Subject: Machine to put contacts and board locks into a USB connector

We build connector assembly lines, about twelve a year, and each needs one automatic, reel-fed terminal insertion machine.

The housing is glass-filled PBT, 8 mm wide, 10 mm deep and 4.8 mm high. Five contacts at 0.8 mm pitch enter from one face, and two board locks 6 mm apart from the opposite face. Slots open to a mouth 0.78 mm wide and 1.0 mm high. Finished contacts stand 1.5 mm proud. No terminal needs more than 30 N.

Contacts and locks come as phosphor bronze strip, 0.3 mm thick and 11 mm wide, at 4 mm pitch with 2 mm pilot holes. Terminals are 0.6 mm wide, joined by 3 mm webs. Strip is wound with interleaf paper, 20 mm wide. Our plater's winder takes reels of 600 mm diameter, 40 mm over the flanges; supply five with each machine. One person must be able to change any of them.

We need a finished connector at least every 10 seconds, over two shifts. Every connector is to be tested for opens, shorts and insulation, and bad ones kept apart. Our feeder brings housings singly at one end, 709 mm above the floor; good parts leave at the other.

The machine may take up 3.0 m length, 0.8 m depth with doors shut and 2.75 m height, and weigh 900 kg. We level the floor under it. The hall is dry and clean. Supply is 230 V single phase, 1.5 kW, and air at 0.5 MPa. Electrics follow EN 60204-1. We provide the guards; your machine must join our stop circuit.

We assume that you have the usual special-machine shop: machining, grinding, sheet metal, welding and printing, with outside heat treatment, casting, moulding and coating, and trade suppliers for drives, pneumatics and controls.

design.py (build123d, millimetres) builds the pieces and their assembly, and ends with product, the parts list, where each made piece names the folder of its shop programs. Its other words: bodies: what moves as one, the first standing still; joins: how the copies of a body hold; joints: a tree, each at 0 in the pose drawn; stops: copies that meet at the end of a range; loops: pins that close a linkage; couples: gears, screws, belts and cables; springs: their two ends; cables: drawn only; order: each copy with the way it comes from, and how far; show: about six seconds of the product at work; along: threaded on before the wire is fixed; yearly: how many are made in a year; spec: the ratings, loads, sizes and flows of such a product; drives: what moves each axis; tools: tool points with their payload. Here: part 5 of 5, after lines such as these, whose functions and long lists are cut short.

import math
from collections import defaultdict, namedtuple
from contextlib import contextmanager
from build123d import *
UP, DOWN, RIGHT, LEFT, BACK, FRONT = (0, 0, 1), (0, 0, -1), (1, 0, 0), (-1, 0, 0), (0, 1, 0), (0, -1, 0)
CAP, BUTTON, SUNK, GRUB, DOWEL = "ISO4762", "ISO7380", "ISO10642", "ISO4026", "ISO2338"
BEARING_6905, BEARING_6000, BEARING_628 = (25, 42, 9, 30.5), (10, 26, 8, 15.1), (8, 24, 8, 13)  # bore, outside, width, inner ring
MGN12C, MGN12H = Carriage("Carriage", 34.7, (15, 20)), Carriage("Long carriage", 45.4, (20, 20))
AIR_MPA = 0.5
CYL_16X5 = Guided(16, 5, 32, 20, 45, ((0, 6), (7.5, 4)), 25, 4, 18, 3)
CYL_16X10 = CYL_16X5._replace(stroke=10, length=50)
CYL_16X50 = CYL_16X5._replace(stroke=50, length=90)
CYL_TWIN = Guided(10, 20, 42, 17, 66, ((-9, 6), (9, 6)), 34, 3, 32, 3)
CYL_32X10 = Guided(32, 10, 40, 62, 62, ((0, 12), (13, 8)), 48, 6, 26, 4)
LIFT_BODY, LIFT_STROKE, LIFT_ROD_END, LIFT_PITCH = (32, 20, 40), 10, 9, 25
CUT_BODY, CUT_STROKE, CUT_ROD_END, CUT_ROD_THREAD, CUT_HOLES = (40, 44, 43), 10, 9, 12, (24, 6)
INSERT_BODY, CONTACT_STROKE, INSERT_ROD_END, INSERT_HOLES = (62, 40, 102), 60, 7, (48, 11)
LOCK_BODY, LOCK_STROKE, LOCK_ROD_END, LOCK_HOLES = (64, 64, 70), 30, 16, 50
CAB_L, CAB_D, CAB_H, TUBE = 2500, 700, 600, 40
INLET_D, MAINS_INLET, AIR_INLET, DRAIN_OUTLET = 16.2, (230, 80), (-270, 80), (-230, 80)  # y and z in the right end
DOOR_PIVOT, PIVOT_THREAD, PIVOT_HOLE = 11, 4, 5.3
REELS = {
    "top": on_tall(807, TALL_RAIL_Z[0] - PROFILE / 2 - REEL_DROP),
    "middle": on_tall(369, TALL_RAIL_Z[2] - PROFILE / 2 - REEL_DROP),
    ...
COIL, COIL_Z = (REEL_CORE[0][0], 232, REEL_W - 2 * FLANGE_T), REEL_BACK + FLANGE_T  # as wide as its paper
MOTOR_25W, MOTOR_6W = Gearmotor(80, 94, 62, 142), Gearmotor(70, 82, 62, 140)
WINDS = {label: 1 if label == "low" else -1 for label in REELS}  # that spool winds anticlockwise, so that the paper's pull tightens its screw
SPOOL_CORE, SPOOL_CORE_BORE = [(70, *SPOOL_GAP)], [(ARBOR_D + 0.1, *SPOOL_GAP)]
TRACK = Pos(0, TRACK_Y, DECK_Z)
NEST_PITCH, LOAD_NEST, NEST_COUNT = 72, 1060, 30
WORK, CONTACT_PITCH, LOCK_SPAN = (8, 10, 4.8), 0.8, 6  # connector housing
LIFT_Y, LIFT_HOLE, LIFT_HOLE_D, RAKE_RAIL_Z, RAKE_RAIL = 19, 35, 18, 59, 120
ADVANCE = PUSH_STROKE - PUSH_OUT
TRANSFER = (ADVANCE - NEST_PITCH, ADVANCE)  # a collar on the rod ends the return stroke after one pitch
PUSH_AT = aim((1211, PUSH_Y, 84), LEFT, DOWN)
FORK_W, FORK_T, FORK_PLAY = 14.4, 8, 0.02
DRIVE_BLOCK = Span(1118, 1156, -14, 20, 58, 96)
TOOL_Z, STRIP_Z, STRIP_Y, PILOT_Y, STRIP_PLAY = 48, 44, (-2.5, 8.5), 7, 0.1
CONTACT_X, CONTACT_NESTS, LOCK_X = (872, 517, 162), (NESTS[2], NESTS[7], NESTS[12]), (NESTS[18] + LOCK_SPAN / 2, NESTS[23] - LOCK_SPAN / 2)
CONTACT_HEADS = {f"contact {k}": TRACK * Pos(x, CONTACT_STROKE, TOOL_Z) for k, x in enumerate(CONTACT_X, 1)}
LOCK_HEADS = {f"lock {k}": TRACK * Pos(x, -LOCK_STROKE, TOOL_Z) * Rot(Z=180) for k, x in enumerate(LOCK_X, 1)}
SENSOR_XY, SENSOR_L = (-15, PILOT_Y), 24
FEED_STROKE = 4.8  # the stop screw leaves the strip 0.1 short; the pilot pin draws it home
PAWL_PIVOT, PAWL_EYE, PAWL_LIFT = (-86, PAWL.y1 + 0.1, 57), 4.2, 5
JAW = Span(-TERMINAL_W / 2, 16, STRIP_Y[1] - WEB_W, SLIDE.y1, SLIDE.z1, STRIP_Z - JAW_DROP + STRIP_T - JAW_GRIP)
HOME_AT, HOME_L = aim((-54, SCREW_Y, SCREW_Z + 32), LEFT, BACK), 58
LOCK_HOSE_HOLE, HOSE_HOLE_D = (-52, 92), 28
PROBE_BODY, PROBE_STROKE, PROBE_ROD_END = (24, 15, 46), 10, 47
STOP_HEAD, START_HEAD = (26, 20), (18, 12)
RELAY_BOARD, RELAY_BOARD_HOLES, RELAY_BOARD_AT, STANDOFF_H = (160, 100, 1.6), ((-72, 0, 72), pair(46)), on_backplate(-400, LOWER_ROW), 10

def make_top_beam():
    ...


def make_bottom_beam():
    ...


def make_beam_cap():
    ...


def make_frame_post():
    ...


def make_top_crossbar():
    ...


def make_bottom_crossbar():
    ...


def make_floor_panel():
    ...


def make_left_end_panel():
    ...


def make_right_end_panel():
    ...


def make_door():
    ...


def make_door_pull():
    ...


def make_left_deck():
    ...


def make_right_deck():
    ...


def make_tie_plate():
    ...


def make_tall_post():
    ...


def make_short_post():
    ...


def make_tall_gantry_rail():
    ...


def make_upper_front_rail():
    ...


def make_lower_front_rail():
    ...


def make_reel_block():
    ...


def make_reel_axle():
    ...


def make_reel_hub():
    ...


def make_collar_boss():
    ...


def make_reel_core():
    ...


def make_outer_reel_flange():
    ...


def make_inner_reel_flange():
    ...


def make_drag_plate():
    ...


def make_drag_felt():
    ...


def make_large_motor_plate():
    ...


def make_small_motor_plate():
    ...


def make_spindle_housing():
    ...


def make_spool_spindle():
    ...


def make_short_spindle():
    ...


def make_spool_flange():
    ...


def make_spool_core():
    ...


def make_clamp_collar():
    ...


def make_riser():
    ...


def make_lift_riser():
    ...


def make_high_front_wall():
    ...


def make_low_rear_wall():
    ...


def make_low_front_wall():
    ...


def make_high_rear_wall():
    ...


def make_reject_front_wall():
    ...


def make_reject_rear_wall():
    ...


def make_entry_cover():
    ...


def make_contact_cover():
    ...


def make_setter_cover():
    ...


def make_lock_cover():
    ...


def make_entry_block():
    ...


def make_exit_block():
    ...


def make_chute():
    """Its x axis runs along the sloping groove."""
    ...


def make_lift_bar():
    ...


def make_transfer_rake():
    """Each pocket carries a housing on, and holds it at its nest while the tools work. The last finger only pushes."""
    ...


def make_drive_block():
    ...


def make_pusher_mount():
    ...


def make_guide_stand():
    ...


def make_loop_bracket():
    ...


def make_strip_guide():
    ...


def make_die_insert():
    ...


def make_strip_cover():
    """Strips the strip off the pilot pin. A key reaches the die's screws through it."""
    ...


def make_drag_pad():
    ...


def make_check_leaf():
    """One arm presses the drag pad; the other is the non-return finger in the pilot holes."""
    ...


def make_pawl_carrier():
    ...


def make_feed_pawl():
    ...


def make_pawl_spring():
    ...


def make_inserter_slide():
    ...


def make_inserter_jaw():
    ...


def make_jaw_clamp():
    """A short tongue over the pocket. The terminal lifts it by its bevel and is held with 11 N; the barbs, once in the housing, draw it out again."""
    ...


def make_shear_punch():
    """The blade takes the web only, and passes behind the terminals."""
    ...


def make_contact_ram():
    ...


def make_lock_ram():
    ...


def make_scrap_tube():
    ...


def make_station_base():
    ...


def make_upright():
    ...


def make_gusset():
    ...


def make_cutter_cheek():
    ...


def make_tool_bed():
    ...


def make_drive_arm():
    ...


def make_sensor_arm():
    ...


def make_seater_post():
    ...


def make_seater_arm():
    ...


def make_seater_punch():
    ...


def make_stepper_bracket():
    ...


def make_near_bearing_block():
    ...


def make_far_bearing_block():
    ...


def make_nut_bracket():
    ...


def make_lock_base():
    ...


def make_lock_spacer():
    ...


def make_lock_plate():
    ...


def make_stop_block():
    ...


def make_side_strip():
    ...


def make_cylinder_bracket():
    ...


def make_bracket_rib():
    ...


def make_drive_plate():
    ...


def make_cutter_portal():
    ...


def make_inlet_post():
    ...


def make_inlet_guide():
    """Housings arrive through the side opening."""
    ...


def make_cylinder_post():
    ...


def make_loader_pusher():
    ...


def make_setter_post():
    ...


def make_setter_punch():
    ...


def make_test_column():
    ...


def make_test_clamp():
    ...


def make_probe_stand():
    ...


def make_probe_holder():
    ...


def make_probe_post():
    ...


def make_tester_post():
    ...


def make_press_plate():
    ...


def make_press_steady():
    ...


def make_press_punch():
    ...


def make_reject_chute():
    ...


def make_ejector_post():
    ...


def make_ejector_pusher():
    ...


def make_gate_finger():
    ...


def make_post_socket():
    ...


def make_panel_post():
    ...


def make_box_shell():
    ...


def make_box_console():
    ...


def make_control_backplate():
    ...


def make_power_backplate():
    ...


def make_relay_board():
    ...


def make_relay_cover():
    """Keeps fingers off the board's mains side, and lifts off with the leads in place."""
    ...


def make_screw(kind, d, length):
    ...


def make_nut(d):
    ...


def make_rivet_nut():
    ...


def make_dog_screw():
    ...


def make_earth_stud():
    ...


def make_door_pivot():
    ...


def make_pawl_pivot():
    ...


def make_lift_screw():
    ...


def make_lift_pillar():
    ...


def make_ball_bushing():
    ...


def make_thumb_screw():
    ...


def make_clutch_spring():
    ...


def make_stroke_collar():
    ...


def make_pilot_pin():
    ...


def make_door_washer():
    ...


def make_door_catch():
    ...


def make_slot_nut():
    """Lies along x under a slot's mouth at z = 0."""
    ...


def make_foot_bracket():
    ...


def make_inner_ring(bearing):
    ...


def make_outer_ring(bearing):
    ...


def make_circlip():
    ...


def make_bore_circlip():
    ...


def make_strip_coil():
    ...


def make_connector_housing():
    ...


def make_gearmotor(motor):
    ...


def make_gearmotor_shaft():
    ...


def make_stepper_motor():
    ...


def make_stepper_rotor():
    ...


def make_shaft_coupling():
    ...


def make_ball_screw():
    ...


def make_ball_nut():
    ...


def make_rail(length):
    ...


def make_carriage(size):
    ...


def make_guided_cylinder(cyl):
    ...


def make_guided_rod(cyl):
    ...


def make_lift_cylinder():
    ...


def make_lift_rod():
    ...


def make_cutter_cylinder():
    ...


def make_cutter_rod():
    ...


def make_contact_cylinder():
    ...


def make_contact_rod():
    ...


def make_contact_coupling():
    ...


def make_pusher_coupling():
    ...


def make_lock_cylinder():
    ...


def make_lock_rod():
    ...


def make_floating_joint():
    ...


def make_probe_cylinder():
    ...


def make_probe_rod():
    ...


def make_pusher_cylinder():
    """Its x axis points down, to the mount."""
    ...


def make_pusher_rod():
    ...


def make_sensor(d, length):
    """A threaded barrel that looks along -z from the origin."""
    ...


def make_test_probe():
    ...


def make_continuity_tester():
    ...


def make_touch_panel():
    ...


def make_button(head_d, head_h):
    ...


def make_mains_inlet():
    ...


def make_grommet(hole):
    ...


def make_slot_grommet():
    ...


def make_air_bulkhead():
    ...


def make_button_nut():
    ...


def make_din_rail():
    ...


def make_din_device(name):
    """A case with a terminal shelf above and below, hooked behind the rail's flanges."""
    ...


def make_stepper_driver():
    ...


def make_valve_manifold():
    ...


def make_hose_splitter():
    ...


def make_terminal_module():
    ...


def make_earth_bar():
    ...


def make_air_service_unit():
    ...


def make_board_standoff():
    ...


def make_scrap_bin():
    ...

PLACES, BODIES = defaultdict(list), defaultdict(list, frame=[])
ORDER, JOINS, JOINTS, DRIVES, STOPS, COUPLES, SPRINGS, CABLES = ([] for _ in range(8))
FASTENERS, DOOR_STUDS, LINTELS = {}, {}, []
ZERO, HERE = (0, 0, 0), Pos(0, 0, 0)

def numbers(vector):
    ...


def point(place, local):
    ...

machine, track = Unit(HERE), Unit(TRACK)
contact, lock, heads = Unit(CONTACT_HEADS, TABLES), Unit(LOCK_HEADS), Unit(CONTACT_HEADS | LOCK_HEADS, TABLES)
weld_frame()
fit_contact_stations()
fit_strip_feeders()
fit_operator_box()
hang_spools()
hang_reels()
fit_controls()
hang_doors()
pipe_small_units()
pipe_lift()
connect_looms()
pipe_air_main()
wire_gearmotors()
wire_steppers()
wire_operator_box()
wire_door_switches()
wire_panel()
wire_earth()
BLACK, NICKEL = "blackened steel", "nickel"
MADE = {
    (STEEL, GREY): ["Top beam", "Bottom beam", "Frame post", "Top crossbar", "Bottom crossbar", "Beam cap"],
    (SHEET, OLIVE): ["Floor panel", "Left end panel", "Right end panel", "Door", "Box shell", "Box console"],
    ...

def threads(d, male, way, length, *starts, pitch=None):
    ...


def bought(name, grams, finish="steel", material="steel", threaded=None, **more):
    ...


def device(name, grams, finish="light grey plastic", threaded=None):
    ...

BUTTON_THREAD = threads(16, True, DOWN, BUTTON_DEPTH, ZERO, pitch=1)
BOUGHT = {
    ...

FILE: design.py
    "Door pivot": bought("shoulder screw M4, shoulder 5", 3, BLACK, threaded=threads(PIVOT_THREAD, True, DOWN, 6, ZERO)),
    "Pawl pivot": bought("shoulder screw M3, shoulder 4", 2, BLACK, threaded=threads(3, True, DOWN, 5, ZERO)),
    "Door washer": bought("nylon thrust washer", 1, "white plastic", "PA6"),
    "Door catch": bought("double magnetic door catch, 40 N a leaf, with safety reed contacts 24 V", 45, "black plastic", "ABS"),
    "Scrap bin": bought("plastic parts tray", 580, "dark grey plastic", "PP"),
    "Strip coil": bought("coil of stamped terminals with interleaf paper", 1200, "brass", "phosphor bronze", prop=True),
    "Connector housing": bought("five-way USB connector housing", 1, "black plastic", "PBT-GF30", prop=True),
    "Photo sensor": bought("photoelectric sensor M4, 24 V", 2, threaded=threads(4, True, UP, SENSOR_L, ZERO)),
    "Home switch": bought("inductive proximity sensor M8 x 1, 24 V, 4 mm on all metals", 20, threaded=threads(8, True, UP, HOME_L, ZERO, pitch=1)),
    "Test probe": bought("test head with five two-pole (Kelvin) spring pins at 0.8 pitch", 5, "#b08a62 plastic", "PPS-GF40"),
    "Continuity tester": device("open, short and 100 V insulation tester module, 20 points, 24 V 2 W", 60, "dark grey plastic"),
    "Touch panel": device("snap-in touch panel 5 inch 24 V 6 W", 300, "grey plastic"),
    "Stop button": device("emergency stop button, two NC contacts, 24 V", 25, "red plastic", BUTTON_THREAD),
    "Start button": device("push button, two NO contacts, 24 V", 15, "green plastic", BUTTON_THREAD),
    "Button nut": device("ring nut M16 x 1", 1, "black plastic", threads(16, False, UP, 4, ZERO, pitch=1)),
    "PLC": device("PLC 24 V 30 W, 96 inputs, 48 sinking (NPN) outputs, three pulse outputs", 1200),
    "Stepper supply": bought("DIN rail power supply 230 V to 48 V 480 W", 1500, "aluminium", "aluminium"),
    "Control supply": bought("DIN rail power supply 230 V to 24 V 120 W, fused output", 600, "aluminium", "aluminium"),
    "Safety relay": device("two-channel safety relay 24 V with monitored manual reset, feedback loop and signal contact", 190, "yellow plastic"),
    "Contactor": device("contactor 230 V 12 A with mirror contact, coil 24 V", 480),
    "Breaker": device("two-pole circuit breaker 230 V 10 A with 30 mA residual current trip", 230),
    "Isolator": device("lockable mains isolator switch 230 V 20 A", 200),
    "Stepper driver": bought("stepper driver 48 V 6 A, adjustable from 1 A", 570, "black paint", "aluminium"),
    "Valve manifold": bought("manifold of sixteen 5/2 solenoid valves 24 V 1 W", 2400, "aluminium", "aluminium"),
    "Hose splitter": bought("push-in distributor block, two galleries of four 4 mm ports", 160, "aluminium", "aluminium"),
    "Terminal module": device("sensor terminal module 24 V, 28 ports", 350, "green plastic"),
    "Air service unit": bought("air filter regulator with automatic drain, lockable valve, pressure switch and soft-start dump valve 24 V", 750, "aluminium", "aluminium"),
    "DIN rail": bought("mounting rail EN 60715, 35 x 7.5", 150, "zinc steel"),
    "Earth bar": bought("protective earth terminal bar", 70, "brass", "brass"),
    "Board standoff": bought("brass standoff M3, male and female", 2, "brass", "brass", threads(3, True, DOWN, 5, ZERO) + threads(3, False, DOWN, 6, (0, 0, STANDOFF_H))),
    "Deck grommet": bought("rubber cable grommet for a 28 hole", 4, "black rubber", "rubber"),
    "Lift grommet": bought("rubber cable grommet for an 18 hole", 3, "black rubber", "rubber"),
    "Slot grommet": bought("oval rubber cable grommet for a 70 x 26 slot", 8, "black rubber", "rubber"),
    "Mains inlet": bought("mains inlet plug 230 V 16 A, panel mounting M16 x 1.5", 6, "black plastic", "PA6", threads(16, True, DOWN, 9, ZERO, pitch=1.5)),
    "Air bulkhead": bought("push-in bulkhead union M16 x 1.5", 22, NICKEL, "brass", threads(16, True, DOWN, 9, ZERO, pitch=1.5)),
    "Inlet nut": bought("lock nut M16 x 1.5", 8, NICKEL, "brass", threads(16, False, UP, 5, ZERO, pitch=1.5)),
}
PIECES = {name: {"folder": name.lower().replace(" ", "_"), "material": material, "finish": finish} for (material, finish), names in MADE.items() for name in names}
PIECES["Check leaf"]["flexible"] = True
PIECES |= BOUGHT | {name: {"bought": standard} for name, standard in FASTENERS.items()}


def each(labels, joint, value):
    return {f"{label} {joint}": value for label in labels}


def working_cycle():
    """Once the doors are shut, the beam carries a housing on by one nest; then every station feeds, cuts and inserts, while the spools wind."""
    tools = {"setter": CYL_32X10.stroke, "test clamp": CYL_16X10.stroke, "press": CYL_16X10.stroke, "probe": PROBE_STROKE,
             **each(CONTACT_HEADS, "inserter", CONTACT_STROKE), **each(LOCK_HEADS, "inserter", LOCK_STROKE), **each(CONTACT_HEADS, "seater", CYL_TWIN.stroke)}
    ends = {"loader": CYL_16X50.stroke, "ejector": CYL_TWIN.stroke, "gate": CYL_16X10.stroke}
    aligned = {f"{label} traverse": nest + slot * CONTACT_PITCH - x for label, x, nest, slot in zip(CONTACT_HEADS, CONTACT_X, CONTACT_NESTS, (-2, 0, 2))}
    moves = [
        ({"transfer": TRANSFER[0], **ends}, 0.6),
        (dict.fromkeys(ends, 0), 0.4),
        ({"lift": LIFT_STROKE}, 0.3),
        ({"transfer": ADVANCE, "housing": NEST_PITCH, **aligned}, 1.2),
        (each(heads.places, "feed", FEED_STROKE), 0.3),
        (each(heads.places, "cutter", CUT_STROKE), 0.3),
        ({**each(heads.places, "cutter", 0), **each(heads.places, "pawl", PAWL_LIFT / 2)}, 0.3),
        ({**tools, **each(heads.places, "feed", 0)}, 0.7),
        ({**dict.fromkeys(tools, 0), **each(heads.places, "pawl", 0)}, 0.7),
        ({"lift": 0}, 0.2),
        ({"transfer": 0, **dict.fromkeys(aligned, 0)}, 1.2),
    ]
    show, clock = [{"move": {stop["joint"]: stop["at"] for stop in STOPS if stop["joint"] in DOOR_STUDS}, "seconds": 0.4}], 0
    for move, seconds in moves:
        clock += seconds
        spools = {f"{label} spool": way * round(60 * clock) for label, way in WINDS.items()}
        show.append({"move": move | spools | each(REELS, "reel", -round(60 * clock * SPOOL_CORE[0][0] / COIL[1])), "seconds": seconds})
    return show


def copies(name, piece):
    return [place * piece for place in PLACES[name]]


if __name__ == "__main__":
    assembly = Compound(children=[
        *copies("Bottom beam", make_bottom_beam()),  # Bottom beam
        *copies("Bottom crossbar", make_bottom_crossbar()),  # Bottom crossbar
        *copies("Floor panel", make_floor_panel()),  # Floor panel
        *copies("Frame post", make_frame_post()),  # Frame post
        *copies("Top beam", make_top_beam()),  # Top beam
        *copies("Top crossbar", make_top_crossbar()),  # Top crossbar
        *copies("Left end panel", make_left_end_panel()),  # Left end panel
        *copies("Beam cap", make_beam_cap()),  # Beam cap
        *copies("Right end panel", make_right_end_panel()),  # Right end panel
        *copies("Rivet nut", make_rivet_nut()),  # Rivet nut
        *copies("Earth stud", make_earth_stud()),  # Earth stud
        *copies("Scrap bin", make_scrap_bin()),  # Scrap bin
        *copies("Left deck", make_left_deck()),  # Left deck
        *copies("Right deck", make_right_deck()),  # Right deck
        *copies("Deck grommet", make_grommet(HOSE_HOLE_D)),  # Deck grommet
        *copies("Lift grommet", make_grommet(LIFT_HOLE_D)),  # Lift grommet
        *copies("Slot grommet", make_slot_grommet()),  # Slot grommet
        *copies("Tie plate", make_tie_plate()),  # Tie plate
        *copies("Riser", make_riser()),  # Riser
        *copies("Lift riser", make_lift_riser()),  # Lift riser
        *copies("Ball bushing", make_ball_bushing()),  # Ball bushing
        *copies("Entry block", make_entry_block()),  # Entry block
        *copies("Exit block", make_exit_block()),  # Exit block
        *copies("Chute", make_chute()),  # Chute
        *copies("Lift cylinder", make_lift_cylinder()),  # Lift cylinder
        *copies("Lift rod", make_lift_rod()),  # Lift rod
        *copies("Lift bar", make_lift_bar()),  # Lift bar
        *copies("Lift pillar", make_lift_pillar()),  # Lift pillar
        *copies("Lift screw", make_lift_screw()),  # Lift screw
        *copies("Guide rail 120", make_rail(120)),  # Guide rail 120
        *copies("Carriage", make_carriage(MGN12C)),  # Carriage
        *copies("Long carriage", make_carriage(MGN12H)),  # Long carriage
        *copies("Transfer rake", make_transfer_rake()),  # Transfer rake
        *copies("Drive block", make_drive_block()),  # Drive block
        *copies("Pusher mount", make_pusher_mount()),  # Pusher mount
        *copies("Pusher cylinder", make_pusher_cylinder()),  # Pusher cylinder
        *copies("Pusher rod", make_pusher_rod()),  # Pusher rod
        *copies("Stroke collar", make_stroke_collar()),  # Stroke collar
        *copies("Pusher coupling", make_pusher_coupling()),  # Pusher coupling
        *copies("High front wall", make_high_front_wall()),  # High front wall
        *copies("Low rear wall", make_low_rear_wall()),  # Low rear wall
        *copies("Low front wall", make_low_front_wall()),  # Low front wall
        *copies("High rear wall", make_high_rear_wall()),  # High rear wall
        *copies("Reject front wall", make_reject_front_wall()),  # Reject front wall
        *copies("Reject rear wall", make_reject_rear_wall()),  # Reject rear wall
        *copies("Connector housing", make_connector_housing()),  # Connector housing
        *copies("Entry cover", make_entry_cover()),  # Entry cover
        *copies("Contact cover", make_contact_cover()),  # Contact cover
        *copies("Setter cover", make_setter_cover()),  # Setter cover
        *copies("Lock cover", make_lock_cover()),  # Lock cover
        *copies("Guide rail 245", make_rail(245)),  # Guide rail 245
        *copies("Ball screw", make_ball_screw()),  # Ball screw
        *copies("Ball nut", make_ball_nut()),  # Ball nut
        *copies("Nut bracket", make_nut_bracket()),  # Nut bracket
        *copies("Inner ring 6000", make_inner_ring(BEARING_6000)),  # Inner ring 6000
        *copies("Outer ring 6000", make_outer_ring(BEARING_6000)),  # Outer ring 6000
        *copies("Near bearing block", make_near_bearing_block()),  # Near bearing block
        *copies("Inner ring 628", make_inner_ring(BEARING_628)),  # Inner ring 628
        *copies("Outer ring 628", make_outer_ring(BEARING_628)),  # Outer ring 628
        *copies("Far bearing block", make_far_bearing_block()),  # Far bearing block
        *copies("Home switch", make_sensor(8, HOME_L)),  # Home switch
        *copies("Switch nut", make_nut(8)),  # Switch nut
        *copies("Shaft coupling", make_shaft_coupling()),  # Shaft coupling
        *copies("Stepper bracket", make_stepper_bracket()),  # Stepper bracket
        *copies("Stepper motor", make_stepper_motor()),  # Stepper motor
        *copies("Stepper rotor", make_stepper_rotor()),  # Stepper rotor
        *copies("Station base", make_station_base()),  # Station base
        *copies("Upright", make_upright()),  # Upright
        *copies("Gusset", make_gusset()),  # Gusset
        *copies("Seater post", make_seater_post()),  # Seater post
        *copies("Guide rail 70", make_rail(70)),  # Guide rail 70
        *copies("Contact ram", make_contact_ram()),  # Contact ram
        *copies("Shear punch", make_shear_punch()),  # Shear punch
        *copies("Pilot pin", make_pilot_pin()),  # Pilot pin
        *copies("Cutter cylinder", make_cutter_cylinder()),  # Cutter cylinder
        *copies("Cutter rod", make_cutter_rod()),  # Cutter rod
        *copies("Cutter cheek", make_cutter_cheek()),  # Cutter cheek
        *copies("Tool bed", make_tool_bed()),  # Tool bed
        *copies("Scrap tube", make_scrap_tube()),  # Scrap tube
        *copies("Inserter slide", make_inserter_slide()),  # Inserter slide
        *copies("Drive arm", make_drive_arm()),  # Drive arm
        *copies("Inserter jaw", make_inserter_jaw()),  # Inserter jaw
        *copies("Jaw clamp", make_jaw_clamp()),  # Jaw clamp
        *copies("Lock base", make_lock_base()),  # Lock base
        *copies("Lock spacer", make_lock_spacer()),  # Lock spacer
        *copies("Lock plate", make_lock_plate()),  # Lock plate
        *copies("Guide rail 95", make_rail(95)),  # Guide rail 95
        *copies("Stop block", make_stop_block()),  # Stop block
        *copies("Side strip", make_side_strip()),  # Side strip
        *copies("Nut M4", make_nut(4)),  # Nut M4
        *copies("Drive plate", make_drive_plate()),  # Drive plate
        *copies("Floating joint", make_floating_joint()),  # Floating joint
        *copies("Cylinder bracket", make_cylinder_bracket()),  # Cylinder bracket
        *copies("Bracket rib", make_bracket_rib()),  # Bracket rib
        *copies("Lock cylinder", make_lock_cylinder()),  # Lock cylinder
        *copies("Lock rod", make_lock_rod()),  # Lock rod
        *copies("Cutter portal", make_cutter_portal()),  # Cutter portal
        *copies("Lock ram", make_lock_ram()),  # Lock ram
        *copies("Guide stand", make_guide_stand()),  # Guide stand
        *copies("Loop bracket", make_loop_bracket()),  # Loop bracket
        *copies("Die insert", make_die_insert()),  # Die insert
        *copies("Strip guide", make_strip_guide()),  # Strip guide
        *copies("Strip cover", make_strip_cover()),  # Strip cover
        *copies("Drag pad", make_drag_pad()),  # Drag pad
        *copies("Check leaf", make_check_leaf()),  # Check leaf
        *copies("Feed cylinder", make_guided_cylinder(CYL_16X5)),  # Feed cylinder
        *copies("Feed rod", make_guided_rod(CYL_16X5)),  # Feed rod
        *copies("Pawl carrier", make_pawl_carrier()),  # Pawl carrier
        *copies("Feed pawl", make_feed_pawl()),  # Feed pawl
        *copies("Pawl pivot", make_pawl_pivot()),  # Pawl pivot
        *copies("Pawl spring", make_pawl_spring()),  # Pawl spring
        *copies("Photo sensor", make_sensor(4, SENSOR_L)),  # Photo sensor
        *copies("Contact cylinder", make_contact_cylinder()),  # Contact cylinder
        *copies("Contact rod", make_contact_rod()),  # Contact rod
        *copies("Contact coupling", make_contact_coupling()),  # Contact coupling
        *copies("Sensor arm", make_sensor_arm()),  # Sensor arm
        *copies("Twin cylinder", make_guided_cylinder(CYL_TWIN)),  # Twin cylinder
        *copies("Twin rod", make_guided_rod(CYL_TWIN)),  # Twin rod
        *copies("Seater arm", make_seater_arm()),  # Seater arm
        *copies("Seater punch", make_seater_punch()),  # Seater punch
        *copies("Inlet post", make_inlet_post()),  # Inlet post
        *copies("Inlet guide", make_inlet_guide()),  # Inlet guide
        *copies("Cylinder post", make_cylinder_post()),  # Cylinder post
        *copies("Loader cylinder", make_guided_cylinder(CYL_16X50)),  # Loader cylinder
        *copies("Loader rod", make_guided_rod(CYL_16X50)),  # Loader rod
        *copies("Loader pusher", make_loader_pusher()),  # Loader pusher
        *copies("Setter post", make_setter_post()),  # Setter post
        *copies("Setter cylinder", make_guided_cylinder(CYL_32X10)),  # Setter cylinder
        *copies("Setter rod", make_guided_rod(CYL_32X10)),  # Setter rod
        *copies("Setter punch", make_setter_punch()),  # Setter punch
        *copies("Test column", make_test_column()),  # Test column
        *copies("Short guided cylinder", make_guided_cylinder(CYL_16X10)),  # Short guided cylinder
        *copies("Short guided rod", make_guided_rod(CYL_16X10)),  # Short guided rod
        *copies("Test clamp", make_test_clamp()),  # Test clamp
        *copies("Press plate", make_press_plate()),  # Press plate
        *copies("Press punch", make_press_punch()),  # Press punch
        *copies("Press steady", make_press_steady()),  # Press steady
        *copies("Ejector post", make_ejector_post()),  # Ejector post
        *copies("Ejector pusher", make_ejector_pusher()),  # Ejector pusher
        *copies("Gate finger", make_gate_finger()),  # Gate finger
        *copies("Reject chute", make_reject_chute()),  # Reject chute
        *copies("Probe stand", make_probe_stand()),  # Probe stand
        *copies("Guide rail 45", make_rail(45)),  # Guide rail 45
        *copies("Probe holder", make_probe_holder()),  # Probe holder
        *copies("Test probe", make_test_probe()),  # Test probe
        *copies("Probe post", make_probe_post()),  # Probe post
        *copies("Tester post", make_tester_post()),  # Tester post
        *copies("Probe cylinder", make_probe_cylinder()),  # Probe cylinder
        *copies("Probe rod", make_probe_rod()),  # Probe rod
        *copies("Continuity tester", make_continuity_tester()),  # Continuity tester
        *copies("Post socket", make_post_socket()),  # Post socket
        *copies("Panel post", make_panel_post()),  # Panel post
        *copies("Box console", make_box_console()),  # Box console
        *copies("Box shell", make_box_shell()),  # Box shell
        *copies("Stop button", make_button(*STOP_HEAD)),  # Stop button
        *copies("Button nut", make_button_nut()),  # Button nut
        *copies("Start button", make_button(*START_HEAD)),  # Start button
        *copies("Touch panel", make_touch_panel()),  # Touch panel
        *copies("Dog screw", make_dog_screw()),  # Dog screw
        *copies("Tall post", make_tall_post()),  # Tall post
        *copies("Tall gantry rail", make_tall_gantry_rail()),  # Tall gantry rail
        *copies("Slot nut", make_slot_nut()),  # Slot nut
        *copies("Foot bracket", make_foot_bracket()),  # Foot bracket
        *copies("Short post", make_short_post()),  # Short post
        *copies("Upper front rail", make_upper_front_rail()),  # Upper front rail
        *copies("Lower front rail", make_lower_front_rail()),  # Lower front rail
        *copies("Large motor plate", make_large_motor_plate()),  # Large motor plate
        *copies("Gearmotor 25 W", make_gearmotor(MOTOR_25W)),  # Gearmotor 25 W
        *copies("Gearmotor shaft 25 W", make_gearmotor_shaft()),  # Gearmotor shaft 25 W
        *copies("Small motor plate", make_small_motor_plate()),  # Small motor plate
        *copies("Gearmotor 6 W", make_gearmotor(MOTOR_6W)),  # Gearmotor 6 W
        *copies("Gearmotor shaft 6 W", make_gearmotor_shaft()),  # Gearmotor shaft 6 W
        *copies("Spindle housing", make_spindle_housing()),  # Spindle housing
        *copies("Inner ring 6905", make_inner_ring(BEARING_6905)),  # Inner ring 6905
        *copies("Outer ring 6905", make_outer_ring(BEARING_6905)),  # Outer ring 6905
        *copies("Spool spindle", make_spool_spindle()),  # Spool spindle
        *copies("Short spindle", make_short_spindle()),  # Short spindle
        *copies("Clutch spring", make_clutch_spring()),  # Clutch spring
        *copies("Thumb screw", make_thumb_screw()),  # Thumb screw
        *copies("Circlip", make_circlip()),  # Circlip
        *copies("Spool flange", make_spool_flange()),  # Spool flange
        *copies("Spool core", make_spool_core()),  # Spool core
        *copies("Clamp collar", make_clamp_collar()),  # Clamp collar
        *copies("Reel block", make_reel_block()),  # Reel block
        *copies("Reel core", make_reel_core()),  # Reel core
        *copies("Inner reel flange", make_inner_reel_flange()),  # Inner reel flange
        *copies("Drag felt", make_drag_felt()),  # Drag felt
        *copies("Strip coil", make_strip_coil()),  # Strip coil
        *copies("Outer reel flange", make_outer_reel_flange()),  # Outer reel flange
        *copies("Reel axle", make_reel_axle()),  # Reel axle
        *copies("Reel hub", make_reel_hub()),  # Reel hub
        *copies("Bore circlip", make_bore_circlip()),  # Bore circlip
        *copies("Drag plate", make_drag_plate()),  # Drag plate
        *copies("Collar boss", make_collar_boss()),  # Collar boss
        *copies("Control backplate", make_control_backplate()),  # Control backplate
        *copies("Power backplate", make_power_backplate()),  # Power backplate
        *copies("DIN rail", make_din_rail()),  # DIN rail
        *copies("PLC", make_din_device("PLC")),  # PLC
        *copies("Stepper supply", make_din_device("Stepper supply")),  # Stepper supply
        *copies("Control supply", make_din_device("Control supply")),  # Control supply
        *copies("Safety relay", make_din_device("Safety relay")),  # Safety relay
        *copies("Contactor", make_din_device("Contactor")),  # Contactor
        *copies("Breaker", make_din_device("Breaker")),  # Breaker
        *copies("Isolator", make_din_device("Isolator")),  # Isolator
        *copies("Stepper driver", make_stepper_driver()),  # Stepper driver
        *copies("Valve manifold", make_valve_manifold()),  # Valve manifold
        *copies("Hose splitter", make_hose_splitter()),  # Hose splitter
        *copies("Terminal module", make_terminal_module()),  # Terminal module
        *copies("Air service unit", make_air_service_unit()),  # Air service unit
        *copies("Earth bar", make_earth_bar()),  # Earth bar
        *copies("Board standoff", make_board_standoff()),  # Board standoff
        *copies("Relay board", make_relay_board()),  # Relay board
        *copies("Relay cover", make_relay_cover()),  # Relay cover
        *copies("Mains inlet", make_mains_inlet()),  # Mains inlet
        *copies("Inlet nut", make_nut(16)),  # Inlet nut
        *copies("Air bulkhead", make_air_bulkhead()),  # Air bulkhead
        *copies("Door catch", make_door_catch()),  # Door catch
        *copies("Door washer", make_door_washer()),  # Door washer
        *copies("Door", make_door()),  # Door
        *copies("Door pull", make_door_pull()),  # Door pull
        *copies("Door pivot", make_door_pivot()),  # Door pivot
        *copies("Button screw M3x4", make_screw(BUTTON, 3, 4)),  # Button screw M3x4
        *copies("Button screw M3x5", make_screw(BUTTON, 3, 5)),  # Button screw M3x5
        *copies("Button screw M3x10", make_screw(BUTTON, 3, 10)),  # Button screw M3x10
        *copies("Button screw M4x6", make_screw(BUTTON, 4, 6)),  # Button screw M4x6
        *copies("Cap screw M3x6", make_screw(CAP, 3, 6)),  # Cap screw M3x6
        *copies("Cap screw M3x10", make_screw(CAP, 3, 10)),  # Cap screw M3x10
        *copies("Cap screw M3x12", make_screw(CAP, 3, 12)),  # Cap screw M3x12
        *copies("Cap screw M3x16", make_screw(CAP, 3, 16)),  # Cap screw M3x16
        *copies("Cap screw M3x20", make_screw(CAP, 3, 20)),  # Cap screw M3x20
        *copies("Cap screw M3x25", make_screw(CAP, 3, 25)),  # Cap screw M3x25
        *copies("Cap screw M4x8", make_screw(CAP, 4, 8)),  # Cap screw M4x8
        *copies("Cap screw M4x10", make_screw(CAP, 4, 10)),  # Cap screw M4x10
        *copies("Cap screw M4x12", make_screw(CAP, 4, 12)),  # Cap screw M4x12
        *copies("Cap screw M4x16", make_screw(CAP, 4, 16)),  # Cap screw M4x16
        *copies("Cap screw M4x20", make_screw(CAP, 4, 20)),  # Cap screw M4x20
        *copies("Cap screw M4x25", make_screw(CAP, 4, 25)),  # Cap screw M4x25
        *copies("Cap screw M4x30", make_screw(CAP, 4, 30)),  # Cap screw M4x30
        *copies("Cap screw M4x40", make_screw(CAP, 4, 40)),  # Cap screw M4x40
        *copies("Cap screw M4x45", make_screw(CAP, 4, 45)),  # Cap screw M4x45
        *copies("Cap screw M4x50", make_screw(CAP, 4, 50)),  # Cap screw M4x50
        *copies("Cap screw M4x55", make_screw(CAP, 4, 55)),  # Cap screw M4x55
        *copies("Cap screw M5x12", make_screw(CAP, 5, 12)),  # Cap screw M5x12
        *copies("Cap screw M5x16", make_screw(CAP, 5, 16)),  # Cap screw M5x16
        *copies("Cap screw M5x20", make_screw(CAP, 5, 20)),  # Cap screw M5x20
        *copies("Cap screw M5x30", make_screw(CAP, 5, 30)),  # Cap screw M5x30
        *copies("Cap screw M5x70", make_screw(CAP, 5, 70)),  # Cap screw M5x70
        *copies("Cap screw M6x12", make_screw(CAP, 6, 12)),  # Cap screw M6x12
        *copies("Cap screw M6x16", make_screw(CAP, 6, 16)),  # Cap screw M6x16
        *copies("Cap screw M6x20", make_screw(CAP, 6, 20)),  # Cap screw M6x20
        *copies("Cap screw M6x25", make_screw(CAP, 6, 25)),  # Cap screw M6x25
        *copies("Cap screw M6x30", make_screw(CAP, 6, 30)),  # Cap screw M6x30
        *copies("Cap screw M6x35", make_screw(CAP, 6, 35)),  # Cap screw M6x35
        *copies("Cap screw M6x45", make_screw(CAP, 6, 45)),  # Cap screw M6x45
        *copies("Cap screw M6x60", make_screw(CAP, 6, 60)),  # Cap screw M6x60
        *copies("Cap screw M6x70", make_screw(CAP, 6, 70)),  # Cap screw M6x70
        *copies("Cap screw M8x10", make_screw(CAP, 8, 10)),  # Cap screw M8x10
        *copies("Cap screw M8x16", make_screw(CAP, 8, 16)),  # Cap screw M8x16
        *copies("Cap screw M8x20", make_screw(CAP, 8, 20)),  # Cap screw M8x20
        *copies("Cap screw M8x30", make_screw(CAP, 8, 30)),  # Cap screw M8x30
        *copies("Cap screw M8x35", make_screw(CAP, 8, 35)),  # Cap screw M8x35
        *copies("Cap screw M8x50", make_screw(CAP, 8, 50)),  # Cap screw M8x50
        *copies("Dowel 5x16", make_screw(DOWEL, 5, 16)),  # Dowel 5x16
        *copies("Set screw M4x4", make_screw(GRUB, 4, 4)),  # Set screw M4x4
        *copies("Set screw M4x8", make_screw(GRUB, 4, 8)),  # Set screw M4x8
        *copies("Set screw M5x8", make_screw(GRUB, 5, 8)),  # Set screw M5x8
        *copies("Set screw M6x8", make_screw(GRUB, 6, 8)),  # Set screw M6x8
        *copies("Set screw M6x12", make_screw(GRUB, 6, 12)),  # Set screw M6x12
        *copies("Countersunk screw M6x30", make_screw(SUNK, 6, 30)),  # Countersunk screw M6x30

        *copies("Countersunk screw M8x35", make_screw(SUNK, 8, 35)),  # Countersunk screw M8x35
    ])

product = {
    "name": "Reel-fed terminal insertion machine",
    "yearly": 12,
    "pieces": PIECES,
    "bodies": dict(BODIES),
    "joins": JOINS,
    "joints": JOINTS,
    "stops": STOPS,
    "loops": [{"between": ["rake", "transfer"], "type": "slot", "at": numbers(point(TRACK, (DRIVE_BLOCK.x1 - FORK_T / 2, *tuple(PUSH_AT.position)[1:]))), "axis": BACK, "along": UP}],
    "couples": COUPLES,
    "springs": SPRINGS,
    "drives": DRIVES,
    "tools": [{"on": f"Inserter jaw-{k}", "at": numbers(point(place, (0, JAW.y0, STRIP_Z))), "payload_kg": 0.005} for k, place in enumerate(heads.places.values(), 1)],
    # Supply rails
    #   230 V, 10 A: inlet plug (the disconnect from outside), isolator, breaker with 30 mA trip; from there to the 24 V supply and,
    #     through the contactor, to the 48 V supply and the relay board. All mains terminals are finger-safe.
    #   Earth: inlet to a bar on each backplate; from the bars to both supplies, the relay board (and so the five gearmotors), the frame,
    #     both decks and both gantries; a strap from the frame to each door.
    #   48 V, 10 A: stepper supply to the three drivers (6 A each at most); a 4 x 1 mm2 lead from each to its stepper (4 A at most, set to 1 A).
    #   24 V, 5 A: control supply to safety relay and PLC; the PLC's cables carry it on to touch panel and terminal modules.
    #   24 V, switched: from the safety relay to the PLC's load terminal, and in its cables on to the plus commons of the manifolds and to pin 1
    #     of the relay board's plug. The PLC's outputs sink each coil to their commons, which lie on 0 V.
    #   Air, 0.5 MPa: bulkhead, service unit with soft-start dump valve, two manifolds; two hoses from a 5/2 valve to each cylinder, 6 mm for bore 50,
    #     else 4 mm. The three lift cylinders share one valve. The filter's bowl drains through the end panel.
    # Gearmotors (0.3 A each at most): one relay of the board and one 3 x 0.75 mm2 lead with earth each. No axis has a brake or an encoder.
    # The PLC runs a spool while the loop sensor of its head sees no slack, and halts the machine if the slack fails to come.
    # Reed switches, home switches: one lead each to a terminal module, and from there to PLC inputs. Pressure switch: PLC input.
    # Probes: ten cores each to the tester; the first nest tests each contact for open and short, the second the insulation between neighbours.
    # Stop button and door switches: two channels in series to the safety relay; the line's guards and further stop buttons are looped in there.
    # The relay drops the contactor, the dump valve and the switched 24 V, and signals the PLC, which clears its outputs.
    # It comes in again only on Start (one contact to its reset, one to the PLC) with the contactor's mirror contact closed; the traverses then home.
    "cables": CABLES,
    "order": ORDER,
    "show": working_cycle(),
    "spec": {"grams": 750000, "size": [2662, None, 2492], "volts": 230, "watts": 1500,  # the mass is an estimate
             "flows": [{"of": "air", "bar": 10 * AIR_MPA, "in": [CAB_L / 2 + 11, *AIR_INLET], "out": [CAB_L / 2 - 8, *AIR_INLET], "bore": 5}]},
}
